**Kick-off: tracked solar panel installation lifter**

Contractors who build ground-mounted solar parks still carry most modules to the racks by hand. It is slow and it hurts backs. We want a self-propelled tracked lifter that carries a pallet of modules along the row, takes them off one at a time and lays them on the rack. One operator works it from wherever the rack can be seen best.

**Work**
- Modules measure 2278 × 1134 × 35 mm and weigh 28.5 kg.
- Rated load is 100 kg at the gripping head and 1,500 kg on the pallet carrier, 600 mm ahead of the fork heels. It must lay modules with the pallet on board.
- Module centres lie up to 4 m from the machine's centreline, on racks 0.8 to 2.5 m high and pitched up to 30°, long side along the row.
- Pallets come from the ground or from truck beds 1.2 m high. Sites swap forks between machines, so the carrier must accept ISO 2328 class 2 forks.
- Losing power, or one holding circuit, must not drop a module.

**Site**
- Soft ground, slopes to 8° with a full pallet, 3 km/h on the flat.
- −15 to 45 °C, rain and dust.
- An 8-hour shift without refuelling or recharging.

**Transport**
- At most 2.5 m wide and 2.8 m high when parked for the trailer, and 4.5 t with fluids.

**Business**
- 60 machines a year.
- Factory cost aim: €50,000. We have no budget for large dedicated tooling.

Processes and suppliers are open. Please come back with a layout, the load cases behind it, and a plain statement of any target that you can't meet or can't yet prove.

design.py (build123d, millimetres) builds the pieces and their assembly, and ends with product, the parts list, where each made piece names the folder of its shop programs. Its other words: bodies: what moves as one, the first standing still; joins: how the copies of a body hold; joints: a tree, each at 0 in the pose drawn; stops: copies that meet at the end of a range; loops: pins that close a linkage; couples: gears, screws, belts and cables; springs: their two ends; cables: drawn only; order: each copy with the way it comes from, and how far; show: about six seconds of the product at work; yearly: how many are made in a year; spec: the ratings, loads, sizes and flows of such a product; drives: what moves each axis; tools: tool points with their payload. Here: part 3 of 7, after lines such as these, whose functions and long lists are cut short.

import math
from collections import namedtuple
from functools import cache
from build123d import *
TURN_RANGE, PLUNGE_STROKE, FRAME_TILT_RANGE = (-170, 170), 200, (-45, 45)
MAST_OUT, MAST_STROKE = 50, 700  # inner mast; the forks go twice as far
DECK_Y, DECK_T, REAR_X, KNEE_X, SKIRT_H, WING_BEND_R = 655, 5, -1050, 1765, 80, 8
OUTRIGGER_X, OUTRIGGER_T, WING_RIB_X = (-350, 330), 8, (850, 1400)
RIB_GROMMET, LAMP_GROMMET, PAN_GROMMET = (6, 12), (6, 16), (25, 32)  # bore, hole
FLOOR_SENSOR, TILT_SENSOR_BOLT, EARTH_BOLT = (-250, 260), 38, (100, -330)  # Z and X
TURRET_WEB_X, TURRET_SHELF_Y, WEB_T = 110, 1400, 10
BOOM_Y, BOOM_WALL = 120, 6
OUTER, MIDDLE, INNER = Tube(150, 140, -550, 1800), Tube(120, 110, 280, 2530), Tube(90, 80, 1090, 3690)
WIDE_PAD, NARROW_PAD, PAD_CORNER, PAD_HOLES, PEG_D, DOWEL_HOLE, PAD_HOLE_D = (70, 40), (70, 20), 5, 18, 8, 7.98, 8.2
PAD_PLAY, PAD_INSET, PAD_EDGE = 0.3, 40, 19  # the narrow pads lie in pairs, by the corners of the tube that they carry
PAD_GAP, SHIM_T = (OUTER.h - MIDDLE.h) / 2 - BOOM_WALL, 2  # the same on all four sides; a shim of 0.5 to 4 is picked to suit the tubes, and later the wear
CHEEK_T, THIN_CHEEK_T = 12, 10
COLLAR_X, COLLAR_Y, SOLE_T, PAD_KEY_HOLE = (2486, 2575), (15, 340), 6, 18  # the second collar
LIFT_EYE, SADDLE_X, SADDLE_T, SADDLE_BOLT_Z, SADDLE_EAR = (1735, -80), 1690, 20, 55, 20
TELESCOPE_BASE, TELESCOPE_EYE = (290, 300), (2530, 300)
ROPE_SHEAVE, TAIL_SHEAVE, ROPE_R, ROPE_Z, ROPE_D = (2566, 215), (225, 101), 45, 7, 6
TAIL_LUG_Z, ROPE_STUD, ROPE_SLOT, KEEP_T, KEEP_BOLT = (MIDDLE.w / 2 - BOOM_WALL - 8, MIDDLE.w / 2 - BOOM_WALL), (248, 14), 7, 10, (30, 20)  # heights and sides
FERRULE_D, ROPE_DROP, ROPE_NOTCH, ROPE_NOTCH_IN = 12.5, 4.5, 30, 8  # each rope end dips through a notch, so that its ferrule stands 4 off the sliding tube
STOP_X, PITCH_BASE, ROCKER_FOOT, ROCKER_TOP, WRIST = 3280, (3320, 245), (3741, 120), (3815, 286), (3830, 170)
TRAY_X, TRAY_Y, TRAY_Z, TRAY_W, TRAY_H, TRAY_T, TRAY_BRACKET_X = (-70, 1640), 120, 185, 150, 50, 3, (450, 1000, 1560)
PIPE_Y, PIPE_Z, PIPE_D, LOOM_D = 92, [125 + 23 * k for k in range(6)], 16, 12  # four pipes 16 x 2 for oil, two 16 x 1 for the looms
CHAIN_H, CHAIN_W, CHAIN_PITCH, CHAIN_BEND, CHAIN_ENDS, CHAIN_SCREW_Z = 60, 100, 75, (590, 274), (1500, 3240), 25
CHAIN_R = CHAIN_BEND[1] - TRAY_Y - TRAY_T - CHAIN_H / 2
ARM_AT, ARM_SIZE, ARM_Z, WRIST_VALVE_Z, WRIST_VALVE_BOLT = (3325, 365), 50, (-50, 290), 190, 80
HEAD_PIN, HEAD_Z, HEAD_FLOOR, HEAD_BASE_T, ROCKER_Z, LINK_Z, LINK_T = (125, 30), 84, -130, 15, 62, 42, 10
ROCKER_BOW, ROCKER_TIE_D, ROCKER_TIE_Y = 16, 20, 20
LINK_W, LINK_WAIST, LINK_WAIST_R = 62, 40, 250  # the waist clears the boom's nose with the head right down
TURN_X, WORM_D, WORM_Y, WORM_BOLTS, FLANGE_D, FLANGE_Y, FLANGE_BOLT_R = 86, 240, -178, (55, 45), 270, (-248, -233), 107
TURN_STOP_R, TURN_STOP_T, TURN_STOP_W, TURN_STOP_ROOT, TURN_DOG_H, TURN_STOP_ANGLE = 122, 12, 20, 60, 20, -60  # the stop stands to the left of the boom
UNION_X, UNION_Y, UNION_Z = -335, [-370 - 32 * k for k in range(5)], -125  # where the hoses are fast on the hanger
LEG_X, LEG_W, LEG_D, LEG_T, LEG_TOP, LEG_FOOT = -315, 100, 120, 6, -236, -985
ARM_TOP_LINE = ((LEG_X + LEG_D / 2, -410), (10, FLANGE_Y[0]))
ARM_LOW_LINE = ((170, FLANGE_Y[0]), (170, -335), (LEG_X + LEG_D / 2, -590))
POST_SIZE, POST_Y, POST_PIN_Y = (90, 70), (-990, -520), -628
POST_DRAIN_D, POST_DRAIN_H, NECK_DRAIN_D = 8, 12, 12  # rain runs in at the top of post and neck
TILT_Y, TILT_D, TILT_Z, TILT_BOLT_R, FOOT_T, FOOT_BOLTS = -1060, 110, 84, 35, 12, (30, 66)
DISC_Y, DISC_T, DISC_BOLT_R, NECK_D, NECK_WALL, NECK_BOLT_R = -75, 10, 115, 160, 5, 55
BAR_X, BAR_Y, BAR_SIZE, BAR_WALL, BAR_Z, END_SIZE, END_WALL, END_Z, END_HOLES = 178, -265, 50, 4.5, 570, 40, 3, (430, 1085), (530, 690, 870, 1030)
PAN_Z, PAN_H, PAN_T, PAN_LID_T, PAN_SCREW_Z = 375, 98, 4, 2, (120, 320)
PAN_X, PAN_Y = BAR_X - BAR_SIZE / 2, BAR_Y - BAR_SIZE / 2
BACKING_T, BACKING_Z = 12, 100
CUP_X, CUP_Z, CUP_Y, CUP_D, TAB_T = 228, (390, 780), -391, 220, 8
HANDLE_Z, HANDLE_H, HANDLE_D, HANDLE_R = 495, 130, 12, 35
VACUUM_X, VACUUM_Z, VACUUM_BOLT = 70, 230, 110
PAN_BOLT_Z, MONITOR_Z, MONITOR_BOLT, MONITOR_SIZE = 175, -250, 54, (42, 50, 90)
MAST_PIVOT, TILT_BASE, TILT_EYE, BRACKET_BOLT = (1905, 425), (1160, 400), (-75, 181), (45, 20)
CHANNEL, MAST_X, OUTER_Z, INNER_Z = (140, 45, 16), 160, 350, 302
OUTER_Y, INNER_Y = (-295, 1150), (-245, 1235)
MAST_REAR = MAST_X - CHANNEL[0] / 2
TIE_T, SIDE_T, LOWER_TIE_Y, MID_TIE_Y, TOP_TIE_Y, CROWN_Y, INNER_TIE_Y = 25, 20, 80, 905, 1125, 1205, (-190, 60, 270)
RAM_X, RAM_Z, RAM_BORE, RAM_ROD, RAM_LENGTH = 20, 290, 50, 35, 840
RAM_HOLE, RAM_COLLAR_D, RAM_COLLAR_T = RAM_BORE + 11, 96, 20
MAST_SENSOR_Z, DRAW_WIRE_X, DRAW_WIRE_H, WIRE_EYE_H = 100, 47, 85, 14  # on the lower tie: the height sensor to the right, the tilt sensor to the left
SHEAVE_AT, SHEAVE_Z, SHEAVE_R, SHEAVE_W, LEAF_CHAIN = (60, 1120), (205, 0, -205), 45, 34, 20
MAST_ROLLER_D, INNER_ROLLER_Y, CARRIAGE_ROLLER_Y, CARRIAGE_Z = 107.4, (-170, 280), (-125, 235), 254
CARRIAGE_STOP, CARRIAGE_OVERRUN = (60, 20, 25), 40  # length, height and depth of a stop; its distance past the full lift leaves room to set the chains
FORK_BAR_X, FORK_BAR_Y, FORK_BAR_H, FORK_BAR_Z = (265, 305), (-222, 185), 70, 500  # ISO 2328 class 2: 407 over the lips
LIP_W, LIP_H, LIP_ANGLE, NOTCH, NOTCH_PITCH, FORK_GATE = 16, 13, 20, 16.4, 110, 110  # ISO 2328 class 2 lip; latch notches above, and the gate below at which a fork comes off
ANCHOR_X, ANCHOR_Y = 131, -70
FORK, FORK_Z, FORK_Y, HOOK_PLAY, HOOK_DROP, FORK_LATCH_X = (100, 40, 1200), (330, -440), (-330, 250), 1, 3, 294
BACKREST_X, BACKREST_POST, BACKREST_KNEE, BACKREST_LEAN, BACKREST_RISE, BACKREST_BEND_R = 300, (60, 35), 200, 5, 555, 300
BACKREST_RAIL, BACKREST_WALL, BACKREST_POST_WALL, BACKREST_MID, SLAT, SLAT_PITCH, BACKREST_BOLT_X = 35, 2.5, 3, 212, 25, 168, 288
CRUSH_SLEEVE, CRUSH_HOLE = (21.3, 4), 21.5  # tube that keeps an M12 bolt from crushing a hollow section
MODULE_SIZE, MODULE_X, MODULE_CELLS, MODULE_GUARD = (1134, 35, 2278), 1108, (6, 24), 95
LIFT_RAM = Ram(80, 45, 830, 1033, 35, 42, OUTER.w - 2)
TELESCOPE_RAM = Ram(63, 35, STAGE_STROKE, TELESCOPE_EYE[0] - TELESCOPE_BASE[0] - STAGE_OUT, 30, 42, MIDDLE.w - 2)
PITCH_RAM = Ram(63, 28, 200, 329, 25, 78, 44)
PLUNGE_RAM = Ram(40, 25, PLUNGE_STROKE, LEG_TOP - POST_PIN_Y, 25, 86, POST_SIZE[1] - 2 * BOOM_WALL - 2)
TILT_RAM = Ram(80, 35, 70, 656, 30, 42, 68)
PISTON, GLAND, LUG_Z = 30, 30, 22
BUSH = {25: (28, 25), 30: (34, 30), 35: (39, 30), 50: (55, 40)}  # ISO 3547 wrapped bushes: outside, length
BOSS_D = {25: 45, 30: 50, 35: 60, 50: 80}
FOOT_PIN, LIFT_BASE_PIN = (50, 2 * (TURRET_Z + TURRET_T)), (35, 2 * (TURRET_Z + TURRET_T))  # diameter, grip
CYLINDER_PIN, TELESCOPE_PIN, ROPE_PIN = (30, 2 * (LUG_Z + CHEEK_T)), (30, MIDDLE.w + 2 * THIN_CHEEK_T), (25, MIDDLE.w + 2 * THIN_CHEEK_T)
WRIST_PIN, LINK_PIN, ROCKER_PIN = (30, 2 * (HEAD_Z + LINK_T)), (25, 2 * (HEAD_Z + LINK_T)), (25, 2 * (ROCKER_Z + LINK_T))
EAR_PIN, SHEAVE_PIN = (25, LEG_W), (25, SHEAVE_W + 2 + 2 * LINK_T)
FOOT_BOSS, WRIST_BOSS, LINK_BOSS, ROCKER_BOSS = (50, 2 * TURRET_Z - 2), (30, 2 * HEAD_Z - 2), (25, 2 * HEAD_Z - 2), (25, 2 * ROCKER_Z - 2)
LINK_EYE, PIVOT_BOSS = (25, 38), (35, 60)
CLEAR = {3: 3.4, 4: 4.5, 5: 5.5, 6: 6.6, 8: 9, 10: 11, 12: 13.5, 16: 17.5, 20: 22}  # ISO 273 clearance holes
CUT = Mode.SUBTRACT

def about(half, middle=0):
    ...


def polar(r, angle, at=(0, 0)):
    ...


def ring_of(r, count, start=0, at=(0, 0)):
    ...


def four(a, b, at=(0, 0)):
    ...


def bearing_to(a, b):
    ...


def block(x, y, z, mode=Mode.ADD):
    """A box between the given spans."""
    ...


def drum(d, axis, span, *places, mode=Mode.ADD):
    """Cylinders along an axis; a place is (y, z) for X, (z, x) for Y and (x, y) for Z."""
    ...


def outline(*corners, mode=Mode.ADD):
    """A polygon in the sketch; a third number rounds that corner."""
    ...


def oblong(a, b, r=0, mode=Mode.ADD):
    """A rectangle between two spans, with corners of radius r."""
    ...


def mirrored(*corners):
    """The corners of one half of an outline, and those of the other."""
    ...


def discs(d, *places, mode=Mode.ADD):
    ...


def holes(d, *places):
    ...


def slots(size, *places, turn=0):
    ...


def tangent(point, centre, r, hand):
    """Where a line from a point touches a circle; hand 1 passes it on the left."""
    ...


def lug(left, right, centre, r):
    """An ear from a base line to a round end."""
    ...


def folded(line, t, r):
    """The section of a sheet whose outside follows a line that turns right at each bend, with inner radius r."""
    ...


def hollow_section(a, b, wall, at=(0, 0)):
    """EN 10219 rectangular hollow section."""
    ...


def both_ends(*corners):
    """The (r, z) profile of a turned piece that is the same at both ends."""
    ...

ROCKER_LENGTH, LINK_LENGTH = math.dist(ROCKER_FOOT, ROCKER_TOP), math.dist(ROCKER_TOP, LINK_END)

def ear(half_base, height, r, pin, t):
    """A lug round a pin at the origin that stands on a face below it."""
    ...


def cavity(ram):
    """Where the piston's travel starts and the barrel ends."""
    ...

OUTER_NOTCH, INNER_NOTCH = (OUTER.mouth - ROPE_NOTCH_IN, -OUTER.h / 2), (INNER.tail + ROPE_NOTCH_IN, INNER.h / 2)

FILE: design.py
def boom_tube(tube, dowels=False, guides=None, notch=None):
    """Dowels at the tail carry its own wear pads, and screws at the mouth those of the tube that it guides."""
    with BuildPart() as part:
        with BuildSketch(Plane.YZ.offset(tube.tail)):
            hollow_section(tube.h, tube.w, BOOM_WALL)
        extrude(amount=tube.mouth - tube.tail)
        for d, at, slider in [(DOWEL_HOLE, tube.tail + PAD_INSET, tube)] * dowels + [(PEG_D, tube.mouth - PAD_INSET, guides)] * bool(guides):
            drum(d, "Y", about(tube.h / 2), *four(slider.w / 2 - PAD_EDGE, PAD_HOLES, (0, at)), mode=CUT)
            drum(d, "Z", about(tube.w / 2), *[(x, 0) for x in about(PAD_HOLES, at)], mode=CUT)
        if notch:
            drum(ROPE_NOTCH, "Y", about(BOOM_WALL + 1, notch[1]), (0, notch[0]), mode=CUT)
    return part.part


def make_outer_boom():
    return boom_tube(OUTER, guides=MIDDLE, notch=OUTER_NOTCH)


def make_middle_boom():
    return boom_tube(MIDDLE, dowels=True, guides=INNER)


def make_inner_boom():
    return boom_tube(INNER, dowels=True, notch=INNER_NOTCH)


def wear_pad(size, t=PAD_GAP - SHIM_T - PAD_PLAY):
    with BuildPart() as pad:
        with BuildSketch():
            RectangleRounded(*size, PAD_CORNER)
            holes(PAD_HOLE_D, *[(x, 0) for x in about(PAD_HOLES)])
        extrude(amount=t)
    return pad.part


def make_narrow_pad():
    return wear_pad(NARROW_PAD)


def make_wide_pad():
    return wear_pad(WIDE_PAD)


def make_narrow_shim():
    return wear_pad(NARROW_PAD, SHIM_T)


def make_wide_shim():
    return wear_pad(WIDE_PAD, SHIM_T)


def make_boom_cap():
    with BuildPart() as cap:
        with BuildSketch(Plane.YZ):
            RectangleRounded(OUTER.h, OUTER.w, 2 * BOOM_WALL)
            holes(12, (15 - OUTER.h / 2, 0))  # drain
            holes(6, *[(0, z) for z in about(TILT_SENSOR_BOLT)])
        extrude(amount=-BOOM_WALL)
    return cap.part


def make_foot_cheek():
    low, top = BOOM_Y - OUTER.h / 2 + 12, BOOM_Y + OUTER.h / 2 - 25
    with BuildPart() as cheek:
        with BuildSketch():
            outline((-150, top, 10), (-150, low, 10), (-55, -62, 40), (215, -100, 30), (290, 10, 150), (420, low, 10), (420, top, 10))
            holes(BOSS_D[FOOT_PIN[0]] + 0.3, (0, 0))
        extrude(amount=CHEEK_T / 2, both=True)
    return cheek.part


def make_first_collar():
    x, y = LIFT_EYE
    with BuildPart() as cheek:
        with BuildSketch():
            outline((1620, 305, 15), (1640, 40, 30), (x - 50, y - 50, 45), (x + 55, y - 50, 45), (OUTER.mouth, 40), (OUTER.mouth, 345, 15))
            holes(LIFT_RAM.pin, LIFT_EYE)
            holes(PAD_KEY_HOLE, *[(at, BOOM_Y) for at in about(PAD_HOLES, OUTER.mouth - PAD_INSET)])
        extrude(amount=CHEEK_T / 2, both=True)
    return cheek.part


SADDLE_BORE, SADDLE_BOLTS = TELESCOPE_RAM.bore + 10.4, [(z, SADDLE_T / 2) for z in about(SADDLE_BOLT_Z)]


def make_cylinder_saddle():
    top = TELESCOPE_BASE[1]
    with BuildPart() as saddle:
        with BuildSketch(Plane.YZ):
            oblong((BOOM_Y + OUTER.h / 2, top), about(OUTER.w / 2))
            holes(SADDLE_BORE, (top, 0))
            holes(CLEAR[10], *[(ROPE_STUD[0], z) for z in about(ROPE_STUD[1])])
        extrude(amount=SADDLE_T)
        drum(10, "Y", (top - 24, top), *SADDLE_BOLTS, mode=CUT)
        drum(8.5, "Y", (top - 30, top), *SADDLE_BOLTS, mode=CUT)
    return saddle.part


def make_saddle_cap():
    with BuildPart() as cap:  # holds the barrel's mouth in line: the cylinder, full out, then buckles at 131 kN, 3.5 times its push
        with BuildSketch(Plane.YZ):
            Circle(SADDLE_BORE / 2 + 12)
            oblong((-SADDLE_BORE, 0), about(SADDLE_BORE), mode=CUT)
            oblong((0, SADDLE_EAR), about(OUTER.w / 2 - 3))
            holes(SADDLE_BORE, (0, 0))
        extrude(amount=SADDLE_T)
        drum(CLEAR[10], "Y", (0, SADDLE_EAR), *SADDLE_BOLTS, mode=CUT)
    return cap.part


ROPE_THREAD, ROPE_STUD_END = (-22, 33), 78


def make_rope_stud():
    with BuildPart() as stud:  # sets the tension of both pairs of ropes
        drum(10, "Z", ROPE_THREAD)
        drum(FERRULE_D, "Z", (ROPE_THREAD[1], ROPE_STUD_END))
    return stud.part


KEEP_BOLTS = [(KEEP_BOLT[0], z) for z in about(KEEP_BOLT[1])]
OUTER_FLOOR = BOOM_Y - OUTER.h / 2 + BOOM_WALL
KEEP_ROPE_Y = OUTER_FLOOR + ROPE_D / 2 - ROPE_DROP


def rope_slots(y, way=1):
    """Two slots in which the ropes lie at the height y; they open upward, or downward with way -1."""
    slots((30, ROPE_SLOT), *[(y + way * (30 - ROPE_SLOT) / 2, z) for z in about(ROPE_Z)])


def make_mouth_strap():
    with BuildPart() as strap:  # backs the wall under the lower pads
        with BuildSketch(Plane.YZ):
            oblong((5, BOOM_Y - OUTER.h / 2), about(OUTER.w / 2))
            holes(10, *KEEP_BOLTS)
        extrude(amount=-CHEEK_T)
    return strap.part


def make_rope_keep():
    with BuildPart() as keep:  # takes the ferrules of the ropes that draw the boom in
        with BuildSketch(Plane.YZ):
            oblong((12, KEEP_ROPE_Y + FERRULE_D / 2 - 1.5), about(KEEP_BOLT[1] + 16), 4)
            rope_slots(KEEP_ROPE_Y)
            holes(CLEAR[10], *KEEP_BOLTS)
        extrude(amount=KEEP_T)
    return keep.part


TAIL_ROPE_Y = (INNER.h / 2 + ROPE_D / 2 - ROPE_DROP, 20)  # above the tube's middle: the ropes that draw it out, and in


def make_rope_anchor():
    with BuildPart() as plate:  # takes the ferrules of all four ropes
        with BuildSketch(Plane.YZ):
            RectangleRounded(INNER.h, INNER.w, 2 * BOOM_WALL)
            oblong((0, TAIL_ROPE_Y[0] + FERRULE_D / 2), about(20))
            rope_slots(TAIL_ROPE_Y[0])
            rope_slots(TAIL_ROPE_Y[1], -1)
            oblong((-14, 6), about(16), 3, CUT)
        extrude(amount=-KEEP_T)
    return plate.part


def make_telescope_lug():
    return ear(70, TELESCOPE_BASE[1] - BOOM_Y - OUTER.h / 2, 34, TELESCOPE_RAM.pin, CHEEK_T)


def make_tray():
    half = TRAY_W / 2
    with BuildPart() as tray:
        with BuildSketch(Plane.YZ.offset(TRAY_X[0])):
            folded([(TRAY_H, -half), (0, -half), (0, half), (TRAY_H, half)], TRAY_T, 3)
        extrude(amount=TRAY_X[1] - TRAY_X[0])
        drum(CLEAR[6], "Y", (0, TRAY_T), *[(z, CHAIN_ENDS[0] - 20) for z in about(CHAIN_SCREW_Z)], mode=CUT)
    return tray.part


def make_tray_bracket():
    with BuildPart() as bracket:
        with BuildSketch(Plane.YZ):
            outline((TRAY_Y, OUTER.w / 2), (TRAY_Y, TRAY_Z + TRAY_W / 2), (PIPE_Y - 20, TRAY_Z + TRAY_W / 2, 8), (PIPE_Y - 35, OUTER.w / 2))
            holes(PIPE_D + 1, *[(PIPE_Y, z) for z in PIPE_Z])
        extrude(amount=OUTRIGGER_T)
    return bracket.part


def make_drag_chain():
    """Screwed to the tray and to the inner boom; it rolls link by link as the boom runs out."""
    (bend, middle), half, outer, inner = CHAIN_BEND, CHAIN_W / 2, CHAIN_R + CHAIN_H / 2, CHAIN_R - CHAIN_H / 2
    runs = [(end, middle + side * CHAIN_R) for end, side in zip(CHAIN_ENDS, (-1, 1))]
    pivots = [Pos(x, y) for end, y in runs for x in range(bend + CHAIN_PITCH // 2, end - 60, CHAIN_PITCH)]
    pivots += [Pos(polar(CHAIN_R, a, CHAIN_BEND)) * Rot(0, 0, a + 90) for a in range(108, 270, 36)]
    with BuildPart() as chain:
        with BuildSketch() as band:
            discs(2 * outer, CHAIN_BEND)
            holes(2 * inner, CHAIN_BEND)
            oblong((bend, bend + outer), about(outer, middle), mode=CUT)
            for end, y in runs:
                oblong((bend, end), about(CHAIN_H / 2, y))
            holes(12, *pivots)
            with Locations(*[p * Pos(0, y) for p in pivots for y in about(CHAIN_H / 2)]):
                Rectangle(5, 26, mode=CUT)  # the gaps between links
        extrude([Pos(0, 0, z) * band.sketch.face() for z in (half - 5, -half)], amount=5)
        with Locations(*[p * Pos(25, y) for p in pivots[::3] for y in about(CHAIN_H / 2 - 5)]):
            Box(16, 5, CHAIN_W - 10)  # stays
        for end, y in runs:
            block((end - 40, end), (y - CHAIN_H / 2, y - CHAIN_H / 2 + 4), about(half))
            drum(CLEAR[6], "Y", (y - CHAIN_H / 2, y), *[(z, end - 20) for z in about(CHAIN_SCREW_Z)], mode=CUT)
    return chain.part


def make_second_collar():
    (back, front), (low, top) = COLLAR_X, COLLAR_Y
    with BuildPart() as cheek:
        with BuildSketch():
            outline((back, low), (front, low), (front + 25, 200, 60), (front, top, 25), (back, top, 25))
            holes(TELESCOPE_RAM.pin, TELESCOPE_EYE)
            holes(ROPE_PIN[0], ROPE_SHEAVE)
            holes(PAD_KEY_HOLE, (MIDDLE.mouth - PAD_INSET + PAD_HOLES, BOOM_Y))
        extrude(amount=THIN_CHEEK_T / 2, both=True)
    return cheek.part


def make_collar_strap():
    with BuildPart() as strap:
        with BuildSketch(Plane.YZ):
            oblong((COLLAR_Y[0], BOOM_Y - MIDDLE.h / 2), about(MIDDLE.w / 2))
        extrude(amount=-THIN_CHEEK_T)
    return strap.part


def make_collar_sole():
    with BuildPart() as sole:
        with BuildSketch(Plane.ZX):
            oblong(about(MIDDLE.w / 2 + THIN_CHEEK_T), COLLAR_X, 3)
            holes(PAD_KEY_HOLE, *[(z, MIDDLE.mouth - PAD_INSET + PAD_HOLES) for z in about(INNER.w / 2 - PAD_EDGE)])
        extrude(amount=-SOLE_T)
    return sole.part


def make_tail_lug():
    with BuildPart() as plate:
        with BuildSketch():
            outline((-26, -26, 24), (MIDDLE.tail - TAIL_SHEAVE[0] + 12, -26), (MIDDLE.tail - TAIL_SHEAVE[0] + 12, 60), (-26, 26, 24))
            holes(25, (0, 0))
        extrude(amount=(TAIL_LUG_Z[1] - TAIL_LUG_Z[0]) / 2, both=True)
    return plate.part


def rope_sheave(width):
    end, rim, root, half = width / 2, ROPE_R + 3, ROPE_R - ROPE_D / 2, ROPE_D / 2 + 0.5
    with BuildPart() as sheave:
        with BuildSketch(Plane.XZ):
            outline(*both_ends((12.65, end), (rim - 1, end), (rim, end - 1), (rim, ROPE_Z + half), (root, ROPE_Z + half), (root, ROPE_Z - half), (rim, ROPE_Z - half)))
        revolve(axis=Axis.Z)
    return sheave.part


def make_rope_sheave():
    return rope_sheave(MIDDLE.w - 2)


def make_tail_sheave():
    return rope_sheave(2 * TAIL_LUG_Z[0] - 2)


def make_stop_collar():
    with BuildPart() as collar:
        with BuildSketch(Plane.YZ):
            RectangleRounded(INNER.h + 44, INNER.w + 44, 8)
            RectangleRounded(INNER.h + 0.4, INNER.w + 0.4, 2 * BOOM_WALL, mode=CUT)
        extrude(amount=THIN_CHEEK_T)
    return collar.part


def make_pitch_ear():
    back, top = STOP_X + THIN_CHEEK_T, ARM_AT[1] - ARM_SIZE / 2
    with BuildPart() as plate:
        with BuildSketch():
            outline((back, 90), (3420, 90, 10), (3420, 160, 20), (3360, 270, 40), (3360, top), (back, top))
            holes(PITCH_RAM.pin, PITCH_BASE)
        extrude(amount=THIN_CHEEK_T / 2, both=True)
    return plate.part


def make_cross_arm():
    with BuildPart() as arm:
        with BuildSketch(Plane.XY.offset(ARM_Z[0])):
            hollow_section(ARM_SIZE, ARM_SIZE, BOOM_WALL)
        extrude(amount=ARM_Z[1] - ARM_Z[0])
        drum(6, "Y", (ARM_SIZE / 4, ARM_SIZE / 2), *[(z, 0) for z in about(WRIST_VALVE_BOLT, WRIST_VALVE_Z)], mode=CUT)
    return arm.part


def make_chain_bracket():
    with BuildPart() as bracket:
        with BuildSketch(Plane.ZX):
            oblong(about(CHAIN_W / 2), (CHAIN_ENDS[1] - 60, ARM_AT[0] - ARM_SIZE / 2))
            holes(6, *[(z, CHAIN_ENDS[1] - 20) for z in about(CHAIN_SCREW_Z)])
        extrude(amount=-OUTRIGGER_T)
    return bracket.part


def make_wrist_valve():
    with BuildPart() as valve:
        block(about(22), (0, 30), about(WRIST_VALVE_BOLT - 14))
        block(about(15), (0, 8), about(WRIST_VALVE_BOLT + 12))
        block((-10, 110), (30, 95), about(WRIST_VALVE_BOLT - 14))
        drum(28, "Y", (95, 130), *[(33 * (k - 1.5), x) for k in range(4) for x in (25, 75)])  # solenoids
        drum(16, "X", (-30, 130), *[(60, 33 * (k - 1.5)) for k in range(4)])  # ports
        drum(CLEAR[6], "Y", (0, 8), *[(z, 0) for z in about(WRIST_VALVE_BOLT)], mode=CUT)
    return valve.part


def make_nose_cheek():
    low, top, r = BOOM_Y - INNER.h / 2 + 12, BOOM_Y + INNER.h / 2 - 12, 37
    knee, back = (ROCKER_FOOT[0] + 35, low), (ROCKER_FOOT[0] - 25, top)
    with BuildPart() as cheek:
        with BuildSketch():
            outline((INNER.mouth - 90, low, 10), knee, tangent(knee, WRIST, r, -1), WRIST, tangent(back, WRIST, r, 1), back, (INNER.mouth - 90, top, 10))
            discs(2 * r, WRIST)
            holes(BOSS_D[WRIST_BOSS[0]] + 0.3, WRIST)
            holes(BOSS_D[ROCKER_BOSS[0]] + 0.3, ROCKER_FOOT)
        extrude(amount=THIN_CHEEK_T / 2, both=True)
    return cheek.part


# ---- Wrist
def make_rocker():
    with BuildPart() as rocker:
        with BuildSketch():
            SlotArc(Edge.make_three_point_arc((0, 0), (ROCKER_LENGTH / 2, ROCKER_BOW), (ROCKER_LENGTH, 0)), 52)
            holes(ROCKER_PIN[0], (0, 0), (ROCKER_LENGTH, 0))
        extrude(amount=LINK_T / 2, both=True)
    return rocker.part


def make_rocker_tie():
    with BuildPart() as tie:
        Cylinder(ROCKER_TIE_D / 2, 2 * ROCKER_Z)
    return tie.part


def make_link_plate():
    with BuildPart() as plate:
        with BuildSketch():
            with Locations((LINK_LENGTH / 2, 0)):
                SlotCenterToCenter(LINK_LENGTH, LINK_W)
            holes(2 * LINK_WAIST_R, *[(LINK_LENGTH / 2, y) for y in about(LINK_WAIST / 2 + LINK_WAIST_R)])
            holes(BOSS_D[LINK_PIN[0]] + 0.3, (0, 0), (LINK_LENGTH, 0))
        extrude(amount=LINK_T / 2, both=True)
    return plate.part


HEAD_SCREWS = [(z, x) for x, z in four(*WORM_BOLTS, (TURN_X, 0))]
FLANGE_SCREWS = [(z, x) for x, z in ring_of(FLANGE_BOLT_R, 6, 0, (TURN_X, 0)) if x > 0]
HEAD_SPAN = (TURN_X - 85, TURN_X + 82)


def make_head_side():
    with BuildPart() as side:
        with BuildSketch():
            outline((HEAD_SPAN[0], HEAD_FLOOR), (HEAD_SPAN[1], HEAD_FLOOR), (HEAD_SPAN[1], -50, 30), (HEAD_PIN[0] + 32, HEAD_PIN[1] + 40, 26), (HEAD_PIN[0] - 25, HEAD_PIN[1] + 34, 20),
                    (HEAD_PIN[0] - 50, 36, 30), (-42, 40, 34), (-36, -50, 40))
            holes(WRIST_PIN[0], (0, 0))
            holes(LINK_PIN[0], HEAD_PIN)
        extrude(amount=LINK_T / 2, both=True)
    return side.part


def make_head_base():
    with BuildPart() as base:
        with BuildSketch(Plane.ZX):
            oblong(about(HEAD_Z + LINK_T + 8), (HEAD_SPAN[0] - 10, HEAD_SPAN[1] + 10), 10)
            with Locations(Pos(0, TURN_X) * Rot(0, 0, TURN_STOP_ANGLE)):
                oblong(about(TURN_STOP_ROOT / 2 + 8), (-TURN_STOP_R - TURN_STOP_T - 8, 0), 8)  # carries the turn's stop
            holes(CLEAR[10], *HEAD_SCREWS)
            holes(6, *[(0, x) for x in about(TILT_SENSOR_BOLT, TURN_X)])
        extrude(amount=-HEAD_BASE_T)
    return base.part


def make_turn_stop():
    top, half, low = HEAD_FLOOR - HEAD_BASE_T, TURN_STOP_W / 2, FLANGE_Y[1] + 7
    with BuildPart() as stop:  # hangs beside the worm drive; the dog meets it at each end of the turn, before the hoses are taut
        with BuildSketch(Plane.YZ.offset(-TURN_STOP_R)):
            outline((top, TURN_STOP_ROOT / 2), (low + 16, half), (low, half), (low, -half), (low + 16, -half), (top, -TURN_STOP_ROOT / 2))
        extrude(amount=-TURN_STOP_T)
    return stop.part


def make_turn_dog():
    flank = [polar(math.hypot(r, TURN_STOP_W / 2), 180 - TURN_RANGE[1] - bearing_to((0, 0), (r, TURN_STOP_W / 2)) - 0.01) for r in (TURN_STOP_R, TURN_STOP_R + TURN_STOP_T)]
    with BuildPart() as dog:  # its flanks lie flat on those of the stop
        with BuildSketch(Plane.ZX):
            outline(*mirrored(*[(z, x) for x, z in flank]))
        extrude(amount=TURN_DOG_H)
    return dog.part


def make_head_front():
    with BuildPart() as front:
        with BuildSketch(Plane.YZ):
            oblong((HEAD_FLOOR, -10), about(HEAD_Z))
        extrude(amount=-5)
    return front.part


WORM_PLUG = (TURN_X - 105, WORM_Y + 43, WORM_D / 2 + 18)


def make_worm_drive():
    top, worm_z = HEAD_FLOOR - HEAD_BASE_T, WORM_D / 2 + 18
    with BuildPart() as drive:
        drum(WORM_D, "Y", (top - 68, top), (0, TURN_X))
        drum(66, "X", about(110, TURN_X), (WORM_Y, worm_z))
        for x in about(105, TURN_X):
            block(about(12, x), about(33, WORM_Y), about(33, worm_z))
        drum(40, "X", (TURN_X, TURN_X + 124), (WORM_Y, worm_z))  # the worm's end cap
        drum(10, "X", (TURN_X + 100, TURN_X + 122), *four(24, 24, (WORM_Y, worm_z)))
        drum(8, "Z", (worm_z, worm_z + 41), *[(TURN_X + x, WORM_Y + 12) for x in (-80, 0, 80)])  # grease nipples
        drum(12, "Y", (WORM_Y, WORM_PLUG[1]), (WORM_PLUG[2], WORM_PLUG[0]))  # the encoder's M12 plug
        drum(170.1, "Y", (top - 68, top - 29.9), (0, TURN_X), mode=CUT)
        drum(190.1, "Y", (top - 55.1, top - 39.9), (0, TURN_X), mode=CUT)
        drum(10, "Y", (top - 22, top), *HEAD_SCREWS, mode=CUT)
    return drive.part


def make_worm_motor():
    with BuildPart() as motor:
        drum(58, "X", (TURN_X - 260, TURN_X - 117), (WORM_Y, WORM_D / 2 + 18))
        fillet(motor.edges().sort_by(Axis.X)[0], 6)
    return motor.part


def make_worm_output():
    top = HEAD_FLOOR - HEAD_BASE_T
    with BuildPart() as ring:
        drum(WORM_D, "Y", (FLANGE_Y[1], top - 69), (0, TURN_X))
        drum(170, "Y", (top - 69, top - 30), (0, TURN_X))
        drum(190, "Y", (top - 55, top - 40), (0, TURN_X))
        drum(12, "Y", (FLANGE_Y[1], top - 69), *FLANGE_SCREWS, mode=CUT)
    return ring.part


def make_hanger_flange():
    with BuildPart() as flange:
        with BuildSketch(Plane.ZX.offset(FLANGE_Y[0])):
            discs(FLANGE_D, (0, TURN_X))
            holes(CLEAR[12], *FLANGE_SCREWS)
            holes(20, (0, TURN_X))  # vent
        extrude(amount=FLANGE_Y[1] - FLANGE_Y[0])
    return flange.part


LEG_PAD_Y, POST_PAD_Y, LEG_INSIDE = LEG_FOOT + PAD_INSET, POST_Y[1] - PAD_INSET, LEG_W / 2 - LEG_T
LEG_PORT_Y = [LEG_TOP - cavity(PLUNGE_RAM)[0] - 20, LEG_TOP - cavity(PLUNGE_RAM)[1] + GLAND + 16]


def make_hanger_side():
    back, front = about(LEG_D / 2, LEG_X)
    with BuildPart() as side:
        with BuildSketch():
            outline((back, LEG_FOOT), (front, LEG_FOOT), *ARM_LOW_LINE[::-1], *ARM_TOP_LINE[::-1], (front, LEG_TOP), (back, LEG_TOP))
            discs(LEG_D, (LEG_X, LEG_TOP))
            holes(EAR_PIN[0], (LEG_X, LEG_TOP))
            holes(40, (LEG_X, POST_PIN_Y))
            holes(PEG_D, *[(LEG_X, y) for y in about(PAD_HOLES, LEG_PAD_Y)])
        extrude(amount=LEG_T / 2, both=True)
    return side.part


def make_hose_bracket():
    with BuildPart() as bracket:
        with BuildSketch(Plane.YZ.offset(UNION_X)):
            oblong((UNION_Y[-1] - 18, UNION_Y[0] + 18), about(18, UNION_Z), 8)
            oblong(about(22, UNION_Y[2]), (UNION_Z, -LEG_W / 2))
            holes(17, *[(y, UNION_Z) for y in UNION_Y])  # bulkhead unions and the leads' gland
        extrude(amount=-LEG_T)
    return bracket.part


def leg_web(top, port):
    with BuildPart() as web:
        with BuildSketch(Plane.YZ):
            oblong((LEG_FOOT, top), about(LEG_INSIDE))
            holes(PEG_D, *[(LEG_PAD_Y, z) for z in about(PAD_HOLES)])
            if port:
                holes(30, (LEG_PORT_Y[1], 0))
        extrude(amount=LEG_T / 2, both=True)
    return web.part


def make_leg_back():
    return leg_web(LEG_PORT_Y[0] - 30, True)


def make_leg_front():
    return leg_web(ARM_TOP_LINE[0][1] - 6, False)


def make_arm_top():
    with BuildPart() as web:
        with BuildSketch(Plane.ZX):
            oblong(about(LEG_INSIDE), (2, math.dist(*ARM_TOP_LINE) - 1))
        extrude(amount=-LEG_T)
    return web.part


def make_arm_bottom():
    end = polar(4, bearing_to(ARM_LOW_LINE[2], ARM_LOW_LINE[1]), ARM_LOW_LINE[2])
    with BuildPart() as web:
        with BuildSketch():
            folded([*ARM_LOW_LINE[:2], end], LEG_T, WING_BEND_R)
        extrude(amount=LEG_INSIDE, both=True)
    return web.part

def make_plunge_post():
    with BuildPart() as post:
        with BuildSketch(Plane.ZX.offset(POST_Y[0])):
            hollow_section(*POST_SIZE[::-1], BOOM_WALL)
        extrude(amount=POST_Y[1] - POST_Y[0])
        drum(DOWEL_HOLE, "Z", about(POST_SIZE[1] / 2), *[(0, y) for y in about(PAD_HOLES, POST_PAD_Y)], mode=CUT)
        drum(DOWEL_HOLE, "X", about(POST_SIZE[0] / 2), *[(POST_PAD_Y, z) for z in about(PAD_HOLES)], mode=CUT)
        drum(PLUNGE_RAM.pin, "Z", about(POST_SIZE[1] / 2), (0, POST_PIN_Y), mode=CUT)
        drum(POST_DRAIN_D, "X", about(POST_SIZE[0] / 2), (POST_Y[0] + POST_DRAIN_H, 0), mode=CUT)  # drains, just above the foot's weld
    return post.part


FOOT_SCREWS = [(z, x) for x, z in four(*FOOT_BOLTS)]


def make_post_foot():
    with BuildPart() as foot:
        with BuildSketch(Plane.ZX):
            RectangleRounded(2 * TILT_Z - 6, LEG_D - 4, 8)
            holes(CLEAR[10], *FOOT_SCREWS)
        extrude(amount=-FOOT_T)
    return foot.part


def make_tilt_actuator():
    top, half = POST_Y[0] - FOOT_T - TILT_Y, TILT_Z - 9
    with BuildPart() as body:
        drum(TILT_D, "Z", about(half))
        block(about(42), (10, top), about(half))
        drum(18, "X", (-TILT_D / 2 - 10, 0), (0, 30), (0, -30))  # ports
        drum(60.1, "Z", about(half), mode=CUT)
        drum(10, "Y", (top - 22, top), *FOOT_SCREWS, mode=CUT)
    return body.part


def make_tilt_shaft():
    with BuildPart() as shaft:
        drum(60, "Z", about(TILT_Z))
        for side in (1, -1):
            drum(84, "Z", (side * (TILT_Z - 8.9), side * TILT_Z))
            drum(8, "Z", (side * (TILT_Z - 8.9), side * TILT_Z), *ring_of(TILT_BOLT_R, 4, 45), mode=CUT)
    return shaft.part


def make_tilt_fork():
    with BuildPart() as plate:
        with BuildSketch():
            lug((-70, DISC_Y + DISC_T), (70, DISC_Y + DISC_T), (0, 0), TILT_D / 2)
            holes(CLEAR[8], *ring_of(TILT_BOLT_R, 4, 45))
        extrude(amount=TAB_T / 2, both=True)
    return plate.part


def frame_disc(d, bolt_r, hole, middle):
    with BuildPart() as disc:
        with BuildSketch(Plane.ZX):
            Circle(d / 2)
            holes(hole, *ring_of(bolt_r, 4))
            holes(middle, (0, 0))
        extrude(amount=DISC_T)
    return disc.part


def make_fork_disc():
    return frame_disc(FLANGE_D, DISC_BOLT_R, 10, 30)


def make_neck_disc():
    return frame_disc(FLANGE_D, DISC_BOLT_R, CLEAR[10], 30)


def make_neck_foot():
    return frame_disc(NECK_D + 16, NECK_BOLT_R, 10, 30)


def make_neck():
    with BuildPart() as neck:
        with BuildSketch(Plane.ZX.offset(PAN_Y + PAN_T + BACKING_T + DISC_T)):
            Circle(NECK_D / 2)
            Circle(NECK_D / 2 - NECK_WALL, mode=CUT)
        extrude(amount=DISC_Y - 2 * DISC_T - PAN_Y - PAN_T - BACKING_T)
    return neck.part


# ---- Vacuum frame
VACUUM_SCREWS = [(s * VACUUM_Z + dz, x) for s in (1, -1) for x in about(VACUUM_X) for dz in about(VACUUM_BOLT)]
PAN_SCREW_Y, PAN_PORT_Y, PAN_BEND_R = PAN_H - 20, PAN_H - 35, 4


def make_frame_pan():
    corner = PAN_T + PAN_BEND_R
    with BuildPart() as pan:
        with BuildSketch():
            folded([(PAN_X, PAN_H), (PAN_X, 0), (-PAN_X, 0), (-PAN_X, PAN_H)], PAN_T, PAN_BEND_R)
        extrude(amount=PAN_Z - corner - 1, both=True)
        with BuildSketch(Plane.YZ):
            folded([(PAN_H, -PAN_Z), (0, -PAN_Z), (0, PAN_Z), (PAN_H, PAN_Z)], PAN_T, PAN_BEND_R)
        extrude(amount=PAN_X - corner - 1, both=True)
        drum(CLEAR[10], "Y", (0, PAN_T), *ring_of(NECK_BOLT_R, 4), mode=CUT)
        drum(NECK_DRAIN_D, "Y", (0, PAN_T), mode=CUT)  # drains the neck
        drum(4, "Y", (0, PAN_T), *VACUUM_SCREWS, mode=CUT)
        drum(CLEAR[12], "X", about(PAN_X), *[(BAR_SIZE / 2, z) for z in about(PAN_BOLT_Z)], mode=CUT)
        drum(4, "X", about(PAN_X), *[(PAN_SCREW_Y, s * z) for s in (1, -1) for z in PAN_SCREW_Z], mode=CUT)
        drum(PAN_GROMMET[1], "Z", about(PAN_Z), (0, PAN_PORT_Y), mode=CUT)  # tubes and lead
    return pan.part


def make_pan_backing():
    with BuildPart() as plate:  # welded in all round; it carries the neck's load across the floor to both cup bars
        with BuildSketch(Plane.ZX):
            oblong(about(BACKING_Z), about(PAN_X - PAN_T - PAN_BEND_R), 10)
            holes(CLEAR[10], *ring_of(NECK_BOLT_R, 4))
            holes(NECK_DRAIN_D, (0, 0))
        extrude(amount=BACKING_T)
    return plate.part


def make_pan_lid():
    half, top, start = PAN_X + PAN_LID_T, PAN_H + PAN_LID_T + 2, 1
    with BuildPart() as lid:
        with BuildSketch(Plane.XY.offset(start)):
            folded([(-half, BAR_SIZE + 12), (-half, top), (half, top), (half, BAR_SIZE + 12)], PAN_LID_T, 2)
        extrude(amount=PAN_Z - start)
        drum(NECK_D + 4, "Y", (PAN_H, top), mode=CUT)
        drum(CLEAR[4], "X", about(half), *[(PAN_SCREW_Y, z) for z in PAN_SCREW_Z], mode=CUT)
    return lid.part


def make_cup_bar():
    with BuildPart() as bar:
        with BuildSketch():
            hollow_section(BAR_SIZE, BAR_SIZE, BAR_WALL)
        extrude(amount=BAR_Z, both=True)
        drum(CLEAR[8], "X", about(BAR_SIZE / 2), *[(0, z) for z in about(END_HOLES[0])], mode=CUT)
        drum(CRUSH_HOLE, "X", about(BAR_SIZE / 2), *[(0, z) for z in about(PAN_BOLT_Z)], mode=CUT)
        drum(6, "Y", (0, BAR_SIZE / 2), *[(z, 0) for z in about(MONITOR_BOLT, MONITOR_Z)], mode=CUT)
    return bar.part


def make_bar_sleeve():
    d, wall = CRUSH_SLEEVE
    return sleeve(d - 2 * wall, d, BAR_SIZE)


def make_bar_end():
    with BuildPart() as bar:
        with BuildSketch(Plane.XY.offset(END_Z[0])):
            hollow_section(END_SIZE, END_SIZE, END_WALL)
        extrude(amount=END_Z[1] - END_Z[0])
        drum(CLEAR[8], "X", about(END_SIZE / 2), *[(0, z) for z in END_HOLES], mode=CUT)
    return bar.part


def make_cup_tab():
    with BuildPart() as tab:
        with BuildSketch(Plane.ZX):
            oblong(about(20), (BAR_X - CUP_X - 12, 24), 8)
            holes(CLEAR[16], (0, 0))
        extrude(amount=TAB_T)
    return tab.part


def make_handle():
    with BuildPart() as handle:
        with BuildLine():
            FilletPolyline((-BAR_X, 0), (-BAR_X, HANDLE_H), (BAR_X, HANDLE_H), (BAR_X, 0), radius=HANDLE_R)
        with BuildSketch(Plane.ZX):
            discs(HANDLE_D, (0, -BAR_X))
        sweep()
    return handle.part


STEM_THREAD = (118, 182)  # above the cup's lip


def make_cup_stem():
    with BuildPart() as stem:
        drum(16, "Z", STEM_THREAD)
        drum(11, "Z", (50, STEM_THREAD[1] + 12))
        drum(14, "Z", (STEM_THREAD[1] + 12, STEM_THREAD[1] + 26))  # push-in fitting for 8 mm tube
        drum(22, "Z", (38, 58))
        drum(13.2, "Z", (38, 50), mode=CUT)  # G1/4
    return stem.part


def make_suction_cup():
    r = CUP_D / 2
    with BuildPart() as cup:
        with BuildSketch(Plane.XZ):
            outline((r - 3, 0), (r, 0), (r, 2), (r - 15, 17, 15), (15, 27), (15, 38), (6.6, 38), (6.6, 48), (3, 48), (3, 13), (r - 19, 11, 15))
        revolve(axis=Axis.Z)
        drum(12, "Z", (1, 14), *ring_of(45, 6), *ring_of(78, 12))  # knobs that bear the glass
    return cup.part


def make_vacuum_pump():
    with BuildPart() as pump:
        block(about(20), (0, 4), about(VACUUM_BOLT + 10))
        drum(62, "Z", (-85, 25), (0, 34))
        block(about(36), (4, 82), (25, 85))
        drum(CLEAR[4], "Y", (0, 4), *[(z, 0) for z in about(VACUUM_BOLT)], mode=CUT)
    return pump.part


def make_vacuum_reservoir():
    with BuildPart() as tank:
        drum(84, "Z", about(95), (0, 45))
        fillet(tank.edges().filter_by(GeomType.CIRCLE), 20)
        block(about(20), (0, 4), about(VACUUM_BOLT + 10))
        block((-62, -35), (45, 80), about(40))  # check valve, release valve and the pump's switch
        drum(CLEAR[4], "Y", (0, 4), *[(z, 0) for z in about(VACUUM_BOLT)], mode=CUT)
    return tank.part


def make_vacuum_monitor():
    depth, height, length = MONITOR_SIZE
    with BuildPart() as monitor:
        block(about(depth / 2), (0, height), about(length / 2))
        fillet(monitor.edges().filter_by(Axis.Z).group_by(Axis.Y)[-1], 4)
        block(about(12), (0, 4), about(MONITOR_BOLT + 9))
        drum(38, "X", (0, depth / 2 + 4), (height / 2, 18))  # dial
        drum(16, "X", (0, depth / 2 + 5), (height / 2, -24))  # lamp and sounder
        drum(CLEAR[6], "Y", (0, 4), *[(z, 0) for z in about(MONITOR_BOLT)], mode=CUT)
    return monitor.part


# ---- Mast
def mast_channel(span, bolts=()):
    depth, flange, wall = CHANNEL
    with BuildPart() as channel:
        with BuildSketch(Plane.ZX.offset(span[0])):
            oblong(about(depth / 2), (0, flange))
            oblong(about(depth / 2 - wall), (wall, flange), mode=CUT)
        extrude(amount=span[1] - span[0])
        if bolts:
            drum(12, "X", (0, wall), *bolts, mode=CUT)
    return channel.part


def make_outer_channel():
    return mast_channel(OUTER_Y, four(*BRACKET_BOLT[::-1], (TILT_EYE[1], 0)))  # a pair by each flange, so that it serves on either side


def make_inner_channel():
    return mast_channel(INNER_Y)


CHAIN_X = SHEAVE_AT[0] - SHEAVE_R - LEAF_CHAIN / 2


def mast_tie(back, front, ram_hole, anchors=False, sensors=False):
    """A yoke behind the outer channels that leaves the inner mast free."""
    wing, flange, throat = OUTER_Z + 50, OUTER_Z - CHANNEL[1] + 3, RAM_Z - 45
    with BuildPart() as tie:
        with BuildSketch(Plane.ZX):
            outline(*mirrored((OUTER_Z - 10, back, 30), (wing, back + 70, 30), (wing, MAST_X, 15), (OUTER_Z, MAST_X), (OUTER_Z, MAST_REAR), (flange, MAST_REAR), (flange, MAST_REAR - 18),
                              (throat, MAST_REAR - 18), (throat, front, 8)))
            holes(ram_hole, *[(z, RAM_X) for z in about(RAM_Z)])
            if anchors:
                holes(CLEAR[16], *[(z, CHAIN_X) for z in SHEAVE_Z])
            if sensors:
                holes(6, *[(z, 0) for at in about(MAST_SENSOR_Z) for z in about(TILT_SENSOR_BOLT, at)])
        extrude(amount=TIE_T)
    return tie.part


def make_lower_tie():
    return mast_tie(-55, 55, CLEAR[16], sensors=True)


def make_middle_tie():
    return mast_tie(-100, 35, RAM_HOLE, anchors=True)


def make_top_tie():
    return mast_tie(-125, -30, RAM_HOLE)


def make_ram_collar():
    with BuildPart() as collar:  # under the middle tie, round the head of each ram
        with BuildSketch(Plane.ZX):
            Circle(RAM_COLLAR_D / 2)
            holes(RAM_HOLE, (0, 0))
        extrude(amount=-RAM_COLLAR_T)
    return collar.part


SIDE_FRONT = MAST_X + CHANNEL[0] / 2 - 10


def make_mast_lug():
    toe, heel = (SIDE_FRONT, -10), (-30, LOWER_TIE_Y)
    with BuildPart() as plate:
        with BuildSketch():
            lug(toe, heel, (0, 0), 43)
            outline(heel, (0, 0), toe, (SIDE_FRONT, LOWER_TIE_Y))
            holes(BOSS_D[PIVOT_BOSS[0]] + 0.3, (0, 0))
        extrude(amount=SIDE_T / 2, both=True)
    return plate.part


BRACKET_BOLTS = [(MAST_X + BRACKET_BOLT[0], y) for y in about(BRACKET_BOLT[1], TILT_EYE[1])]


def make_tilt_bracket():
    with BuildPart() as plate:
        with BuildSketch():
            oblong((TILT_EYE[0], SIDE_FRONT), about(40, TILT_EYE[1]))
            discs(80, TILT_EYE)
            holes(BUSH[TILT_RAM.pin][0], TILT_EYE)
            holes(CLEAR[12], *BRACKET_BOLTS)
        extrude(amount=SIDE_T / 2, both=True)
    return plate.part


def make_mast_crown():
    with BuildPart() as crown:
        with BuildSketch(Plane.ZX):
            outline(*mirrored((RAM_Z + 40, -35, 25), (RAM_Z + 40, MAST_REAR, 10)))
            holes(CLEAR[16], *[(z, RAM_X) for z in about(RAM_Z)])
            holes(6, (MAST_SENSOR_Z, DRAW_WIRE_X))
        extrude(amount=TIE_T)
    return crown.part


def make_inner_tie():
    with BuildPart() as tie:
        with BuildSketch(Plane.YZ):
            Rectangle(70, 2 * (INNER_Z - CHANNEL[1]))
        extrude(amount=WEB_T)
    return tie.part


def make_carriage_stop():
    length, height, depth = CARRIAGE_STOP
    with BuildPart() as stop:  # keeps the upper rollers in the inner mast if it sinks while the forks are held up
        block(about(length / 2), (0, height), (-depth, 0))
    return stop.part


def make_sheave_hanger():
    with BuildPart() as plate:
        with BuildSketch():
            lug((25, CROWN_Y - SHEAVE_AT[1]), (-45, CROWN_Y - SHEAVE_AT[1]), (0, 0), 27)
            holes(SHEAVE_PIN[0], (0, 0))
        extrude(amount=LINK_T / 2, both=True)
    return plate.part


def make_chain_sheave():
    end, bore, rim, groove = SHEAVE_W / 2, BUSH[SHEAVE_PIN[0]][0] / 2, SHEAVE_R + 9, LEAF_CHAIN / 2 + 2
    with BuildPart() as sheave:
        with BuildSketch(Plane.XZ):
            outline(*both_ends((bore, end - 0.5), (bore + 0.5, end), (rim - 1, end), (rim, end - 1), (rim, groove), (SHEAVE_R, groove)))
        revolve(axis=Axis.Z)
    return sheave.part


RAM_FOOT, RAM_FLOOR = LOWER_TIE_Y + TIE_T, 50


def make_mast_ram():
    with BuildPart() as barrel:
        drum(RAM_BORE + 10, "Y", (0, RAM_LENGTH))
        drum(RAM_BORE, "Y", (RAM_FLOOR, RAM_FLOOR + MAST_STROKE + PISTON), mode=CUT)
        drum(RAM_ROD + 0.1, "Y", (RAM_FLOOR, RAM_LENGTH), mode=CUT)
        drum(16, "Y", (0, 28), mode=CUT)
    return barrel.part


def make_mast_ram_rod():
    low, top = RAM_FLOOR + MAST_OUT, CROWN_Y - RAM_FOOT
    with BuildPart() as rod:
        drum(RAM_BORE - 0.1, "Y", (low, low + PISTON))
        drum(RAM_ROD, "Y", (low, top))
        drum(16, "Y", (top - 28, top), mode=CUT)
    return rod.part


def make_mast_roller_stub():
    with BuildPart() as stub:
        drum(60, "Z", (0, 24))
        drum(72, "Z", (0, 3.9))
        drum(16, "Z", (5, 24), mode=CUT)
    return stub.part


def make_mast_roller_cap():
    with BuildPart() as cap:  # takes the side thrust and keeps the roller on
        drum(72, "Z", (24, 31.5))
        drum(16, "Z", (8, 24))
        drum(6, "Z", (27, 31.5), *ring_of(24, 2), mode=CUT)
    return cap.part


def make_mast_roller():
    with BuildPart() as roller:
        drum(MAST_ROLLER_D, "Z", (4, 28))
        chamfer(roller.edges().filter_by(GeomType.CIRCLE), 2)
        drum(60.1, "Z", (4, 28), mode=CUT)
        drum(73, "Z", (23.9, 28), mode=CUT)
    return roller.part


def make_carriage_plate():
    low, top = CARRIAGE_ROLLER_Y
    with BuildPart() as plate:
        with BuildSketch():
            outline((FORK_BAR_X[0], FORK_BAR_Y[0]), (FORK_BAR_X[0], FORK_BAR_Y[1]), (MAST_X + 45, top + 50, 20), (MAST_REAR + 16, top + 50, 20), (MAST_REAR + 16, low - 50, 20), (MAST_X + 45, FORK_BAR_Y[0], 20))
        extrude(amount=SIDE_T / 2, both=True)
    return plate.part


def make_chain_anchor():
    with BuildPart() as bar:
        with BuildSketch(Plane.ZX):
            oblong(about(CARRIAGE_Z - SIDE_T), (MAST_REAR + 16, MAST_X + 20))
            holes(CLEAR[16], *[(z, ANCHOR_X) for z in SHEAVE_Z])
        extrude(amount=TIE_T)
    return bar.part


CHAIN_THREAD, CHAIN_STUD_END = (-30, 45), 80


def make_chain_stud():
    with BuildPart() as stud:  # evens out the three leaf chains
        drum(16, "Z", CHAIN_THREAD)
        block(about(LEAF_CHAIN / 2), about(LEAF_CHAIN / 2), (CHAIN_THREAD[1], CHAIN_STUD_END))
        drum(6, "Y", about(LEAF_CHAIN / 2 + 3), (CHAIN_STUD_END - 10, 0))  # the pin through the last link
    return stud.part


LIP_SLOPE, NOTCHES = math.tan(math.radians(LIP_ANGLE)), [NOTCH_PITCH * k for k in range(-4, 5)]


def fork_bar_section(up):
    """up: 1 with its lip on top, -1 with it underneath."""
    thick, edge, floor = FORK_BAR_X[1] - FORK_BAR_X[0], up * FORK_BAR_H / 2, up * (FORK_BAR_H / 2 - LIP_H)
    return [(0, -edge), (thick, -edge), (thick, edge), (thick - LIP_W, edge), (thick - LIP_W - LIP_H * LIP_SLOPE, floor), (0, floor)]


def fork_bar(up, notch, places):
    section = fork_bar_section(up)
    (thick, edge), floor = section[2], section[-1][1]
    with BuildPart() as bar:
        with BuildSketch():
            outline(*section)
        extrude(amount=FORK_BAR_Z, both=True)
        for z in places:
            block((0, thick), (floor, edge), about(notch / 2, z), CUT)
        for side in (1, -1):
            at = (BACKREST_BOLT_X - FORK_BAR_X[0], 0)
            drum(12, "Z", (side * (FORK_BAR_Z - 28), side * FORK_BAR_Z), at, mode=CUT)
            drum(10.2, "Z", (side * (FORK_BAR_Z - 35), side * FORK_BAR_Z), at, mode=CUT)
    return bar.part


def make_upper_fork_bar():
    return fork_bar(1, NOTCH, NOTCHES)


def make_lower_fork_bar():
    return fork_bar(-1, FORK_GATE, [0])


FORK_BAR_MIDDLES = (FORK_BAR_Y[0] + FORK_BAR_H / 2, FORK_BAR_Y[1] - FORK_BAR_H / 2)


def make_fork():
    (width, thick, length), (heel, top), (back, face), (low, high) = FORK, FORK_Y, FORK_BAR_X, FORK_BAR_Y
    tip, neck, rear, lip, deep, under = face + thick + length, face + HOOK_PLAY, back + 3, face - LIP_W, LIP_H - 1, low - HOOK_DROP
    with BuildPart() as fork:  # ISO 2328 class 2 hooks; as it hangs in its play, the upper hook bears on the lip's flank, and the shank on the face of the lower bar
        with BuildSketch():
            outline((neck, top), (neck, high - FORK_BAR_H), (face, low + FORK_BAR_H), (face, heel, 45),
                    (tip - 600, heel), (tip, heel + thick - 10), (tip, heel + thick), (face + thick, heel + thick, 20), (face + thick, top, 25))
            outline((neck, high), (lip, high), (lip - deep * LIP_SLOPE, high - deep), (rear, high - deep), (rear, high + 30, 12), (neck, high + 30))
            outline((face, under), (lip - HOOK_PLAY, under), (lip - HOOK_PLAY - deep * LIP_SLOPE, under + deep), (rear, under + deep), (rear, low - 26, 12), (face, low - 26))
        extrude(amount=width / 2, both=True)
        drum(16.2, "Y", (high - LIP_H, high + 30), (0, FORK_LATCH_X), mode=CUT)
    return fork.part


def make_fork_latch():
    with BuildPart() as latch:
        drum(16, "Z", (-40, 0))
        drum(22, "Z", (0, 14))
    return latch.part


def make_backrest_post():
    top = polar(BACKREST_RISE, 90 + BACKREST_LEAN, (0, BACKREST_KNEE))
    with BuildPart() as post:
        with BuildLine():
            FilletPolyline((0, FORK_BAR_Y[0]), (0, BACKREST_KNEE), top, radius=BACKREST_BEND_R)
        with BuildSketch(Plane.ZX.offset(FORK_BAR_Y[0])):
            hollow_section(*BACKREST_POST[::-1], BACKREST_POST_WALL)
        sweep()
        drum(CRUSH_HOLE, "Z", about(BACKREST_POST[1] / 2), *[(BACKREST_BOLT_X - BACKREST_X, y) for y in FORK_BAR_MIDDLES], mode=CUT)
    return post.part


def make_backrest_sleeve():
    d, wall = CRUSH_SLEEVE
    return sleeve(d - 2 * wall, d, BACKREST_POST[1])


def make_backrest_rail():
    with BuildPart() as rail:
        with BuildSketch():
            hollow_section(BACKREST_RAIL, BACKREST_RAIL, BACKREST_WALL)
        extrude(amount=FORK_BAR_Z, both=True)
        drum(4, "X", (-BACKREST_RAIL / 2, -BACKREST_RAIL / 4), mode=CUT)  # vent
    return rail.part


def make_backrest_slat():
    with BuildPart() as slat:
        with BuildSketch(Plane.ZX.offset(BACKREST_MID + BACKREST_RAIL / 2)):
            Rectangle(SLAT, SLAT)
        extrude(amount=BACKREST_RISE - BACKREST_MID - 1.5 * BACKREST_RAIL)
    return slat.part


def module_cells(y):
    (short, _, long), (rows, columns) = MODULE_SIZE, MODULE_CELLS
    dx, dz = (short - 36) / rows, (long - 56) / columns
    middles = [((j - (columns - 1) / 2) * dz + math.copysign(8, j - columns / 2 + 0.5), (i - (rows - 1) / 2) * dx) for i in range(rows) for j in range(columns)]
    return [Solid.make_box(dz - 5, dx - 5, 2, Plane.ZX.offset(y)).translate((x - dx / 2 + 2.5, 0, z - dz / 2 + 2.5)) for z, x in middles]


def make_module_frame():
    short, height, long = MODULE_SIZE
    with BuildPart() as frame:
        block(about(short / 2), (0, height), about(long / 2))
        block(about(short / 2 - 12), (0, height), about(long / 2 - 12), CUT)
        for x in about(short / 4):
            block(about(15, x), (0, 20), about(long / 2))  # back rails
    return frame.part


def make_module_bed():
    short, height, long = MODULE_SIZE
    with BuildPart() as bed:  # the white potting round the laminate's edge and between its cells
        block(about(short / 2 - 12), (height - 5, height), about(long / 2 - 12))
        block(about(short / 2 - 14), (height - 5, height - 2), about(long / 2 - 14), CUT)
        add(module_cells(height - 2), mode=CUT, clean=False)
    return bed.part


def make_module_laminate():
    short, height, long = MODULE_SIZE
    with BuildPart() as laminate:
        block(about(short / 2 - 14), (height - 5, height - 2), about(long / 2 - 14))
        add(module_cells(height - 2), clean=False)
    return laminate.part


def make_module_guard():
    height = MODULE_SIZE[1]
    with BuildPart() as guard:  # the cardboard corner in which a module is shipped
        with BuildSketch(Plane.ZX.offset(height + 2)):
            outline((2, 2), (2, -MODULE_GUARD), (-MODULE_GUARD, 2))
        extrude(amount=-height)
        block((-MODULE_GUARD, 0), (0, height), (-MODULE_GUARD, 0), CUT)
    return guard.part


# ---- Standard parts; a screw's origin is under its head
HEX = {6: (10, 4), 8: (13, 5.3), 10: (16, 6.4), 12: (18, 7.5), 16: (24, 10), 20: (30, 12.5)}  # across flats, head height
NUT_H, LOCK_NUT_H = {6: 5.2, 8: 6.8, 10: 8.4, 12: 10.8, 16: 14.8, 20: 18}, {6: 7, 8: 9.2, 10: 11.4, 12: 14.4}


@cache
def hex_bolt(d, length):
    with BuildPart() as bolt:  # ISO 4017
        with BuildSketch():
            RegularPolygon(HEX[d][0] / 2, 6, major_radius=False)
        extrude(amount=HEX[d][1])
        drum(d, "Z", (-length, 0))
    return bolt.part


@cache
def cap_screw(d, length):
    with BuildPart() as screw:  # ISO 4762
        drum({6: 10, 8: 13, 10: 16, 12: 18, 16: 24}[d], "Z", (0, d))
        drum(d, "Z", (-length, 0))
        with BuildSketch(Plane.XY.offset(d)):
            RegularPolygon({6: 5, 8: 6, 10: 8, 12: 10, 16: 14}[d] / 2, 6, major_radius=False)
        extrude(amount=-0.55 * d, mode=CUT)
    return screw.part


@cache
def button_screw(d, length):
    head, height, key = {3: (5.7, 1.65, 2), 4: (7.6, 2.2, 2.5), 6: (10.5, 3.3, 4), 8: (14, 4.4, 5)}[d]
    with BuildPart() as screw:  # ISO 7380
        drum(head, "Z", (0, height))
        fillet(screw.edges().sort_by(Axis.Z)[-1], 0.8 * height)
        drum(d, "Z", (-length, 0))
        with BuildSketch(Plane.XY.offset(height)):
            RegularPolygon(key / 2, 6, major_radius=False)
        extrude(amount=-0.6 * height, mode=CUT)
    return screw.part


@cache
def hex_nut(d, height=0):
    with BuildPart() as nut:  # ISO 4032, or ISO 4035 with its height
        with BuildSketch():
            RegularPolygon(HEX[d][0] / 2, 6, major_radius=False)
            holes(d, (0, 0))
        extrude(amount=height or NUT_H[d])
    return nut.part
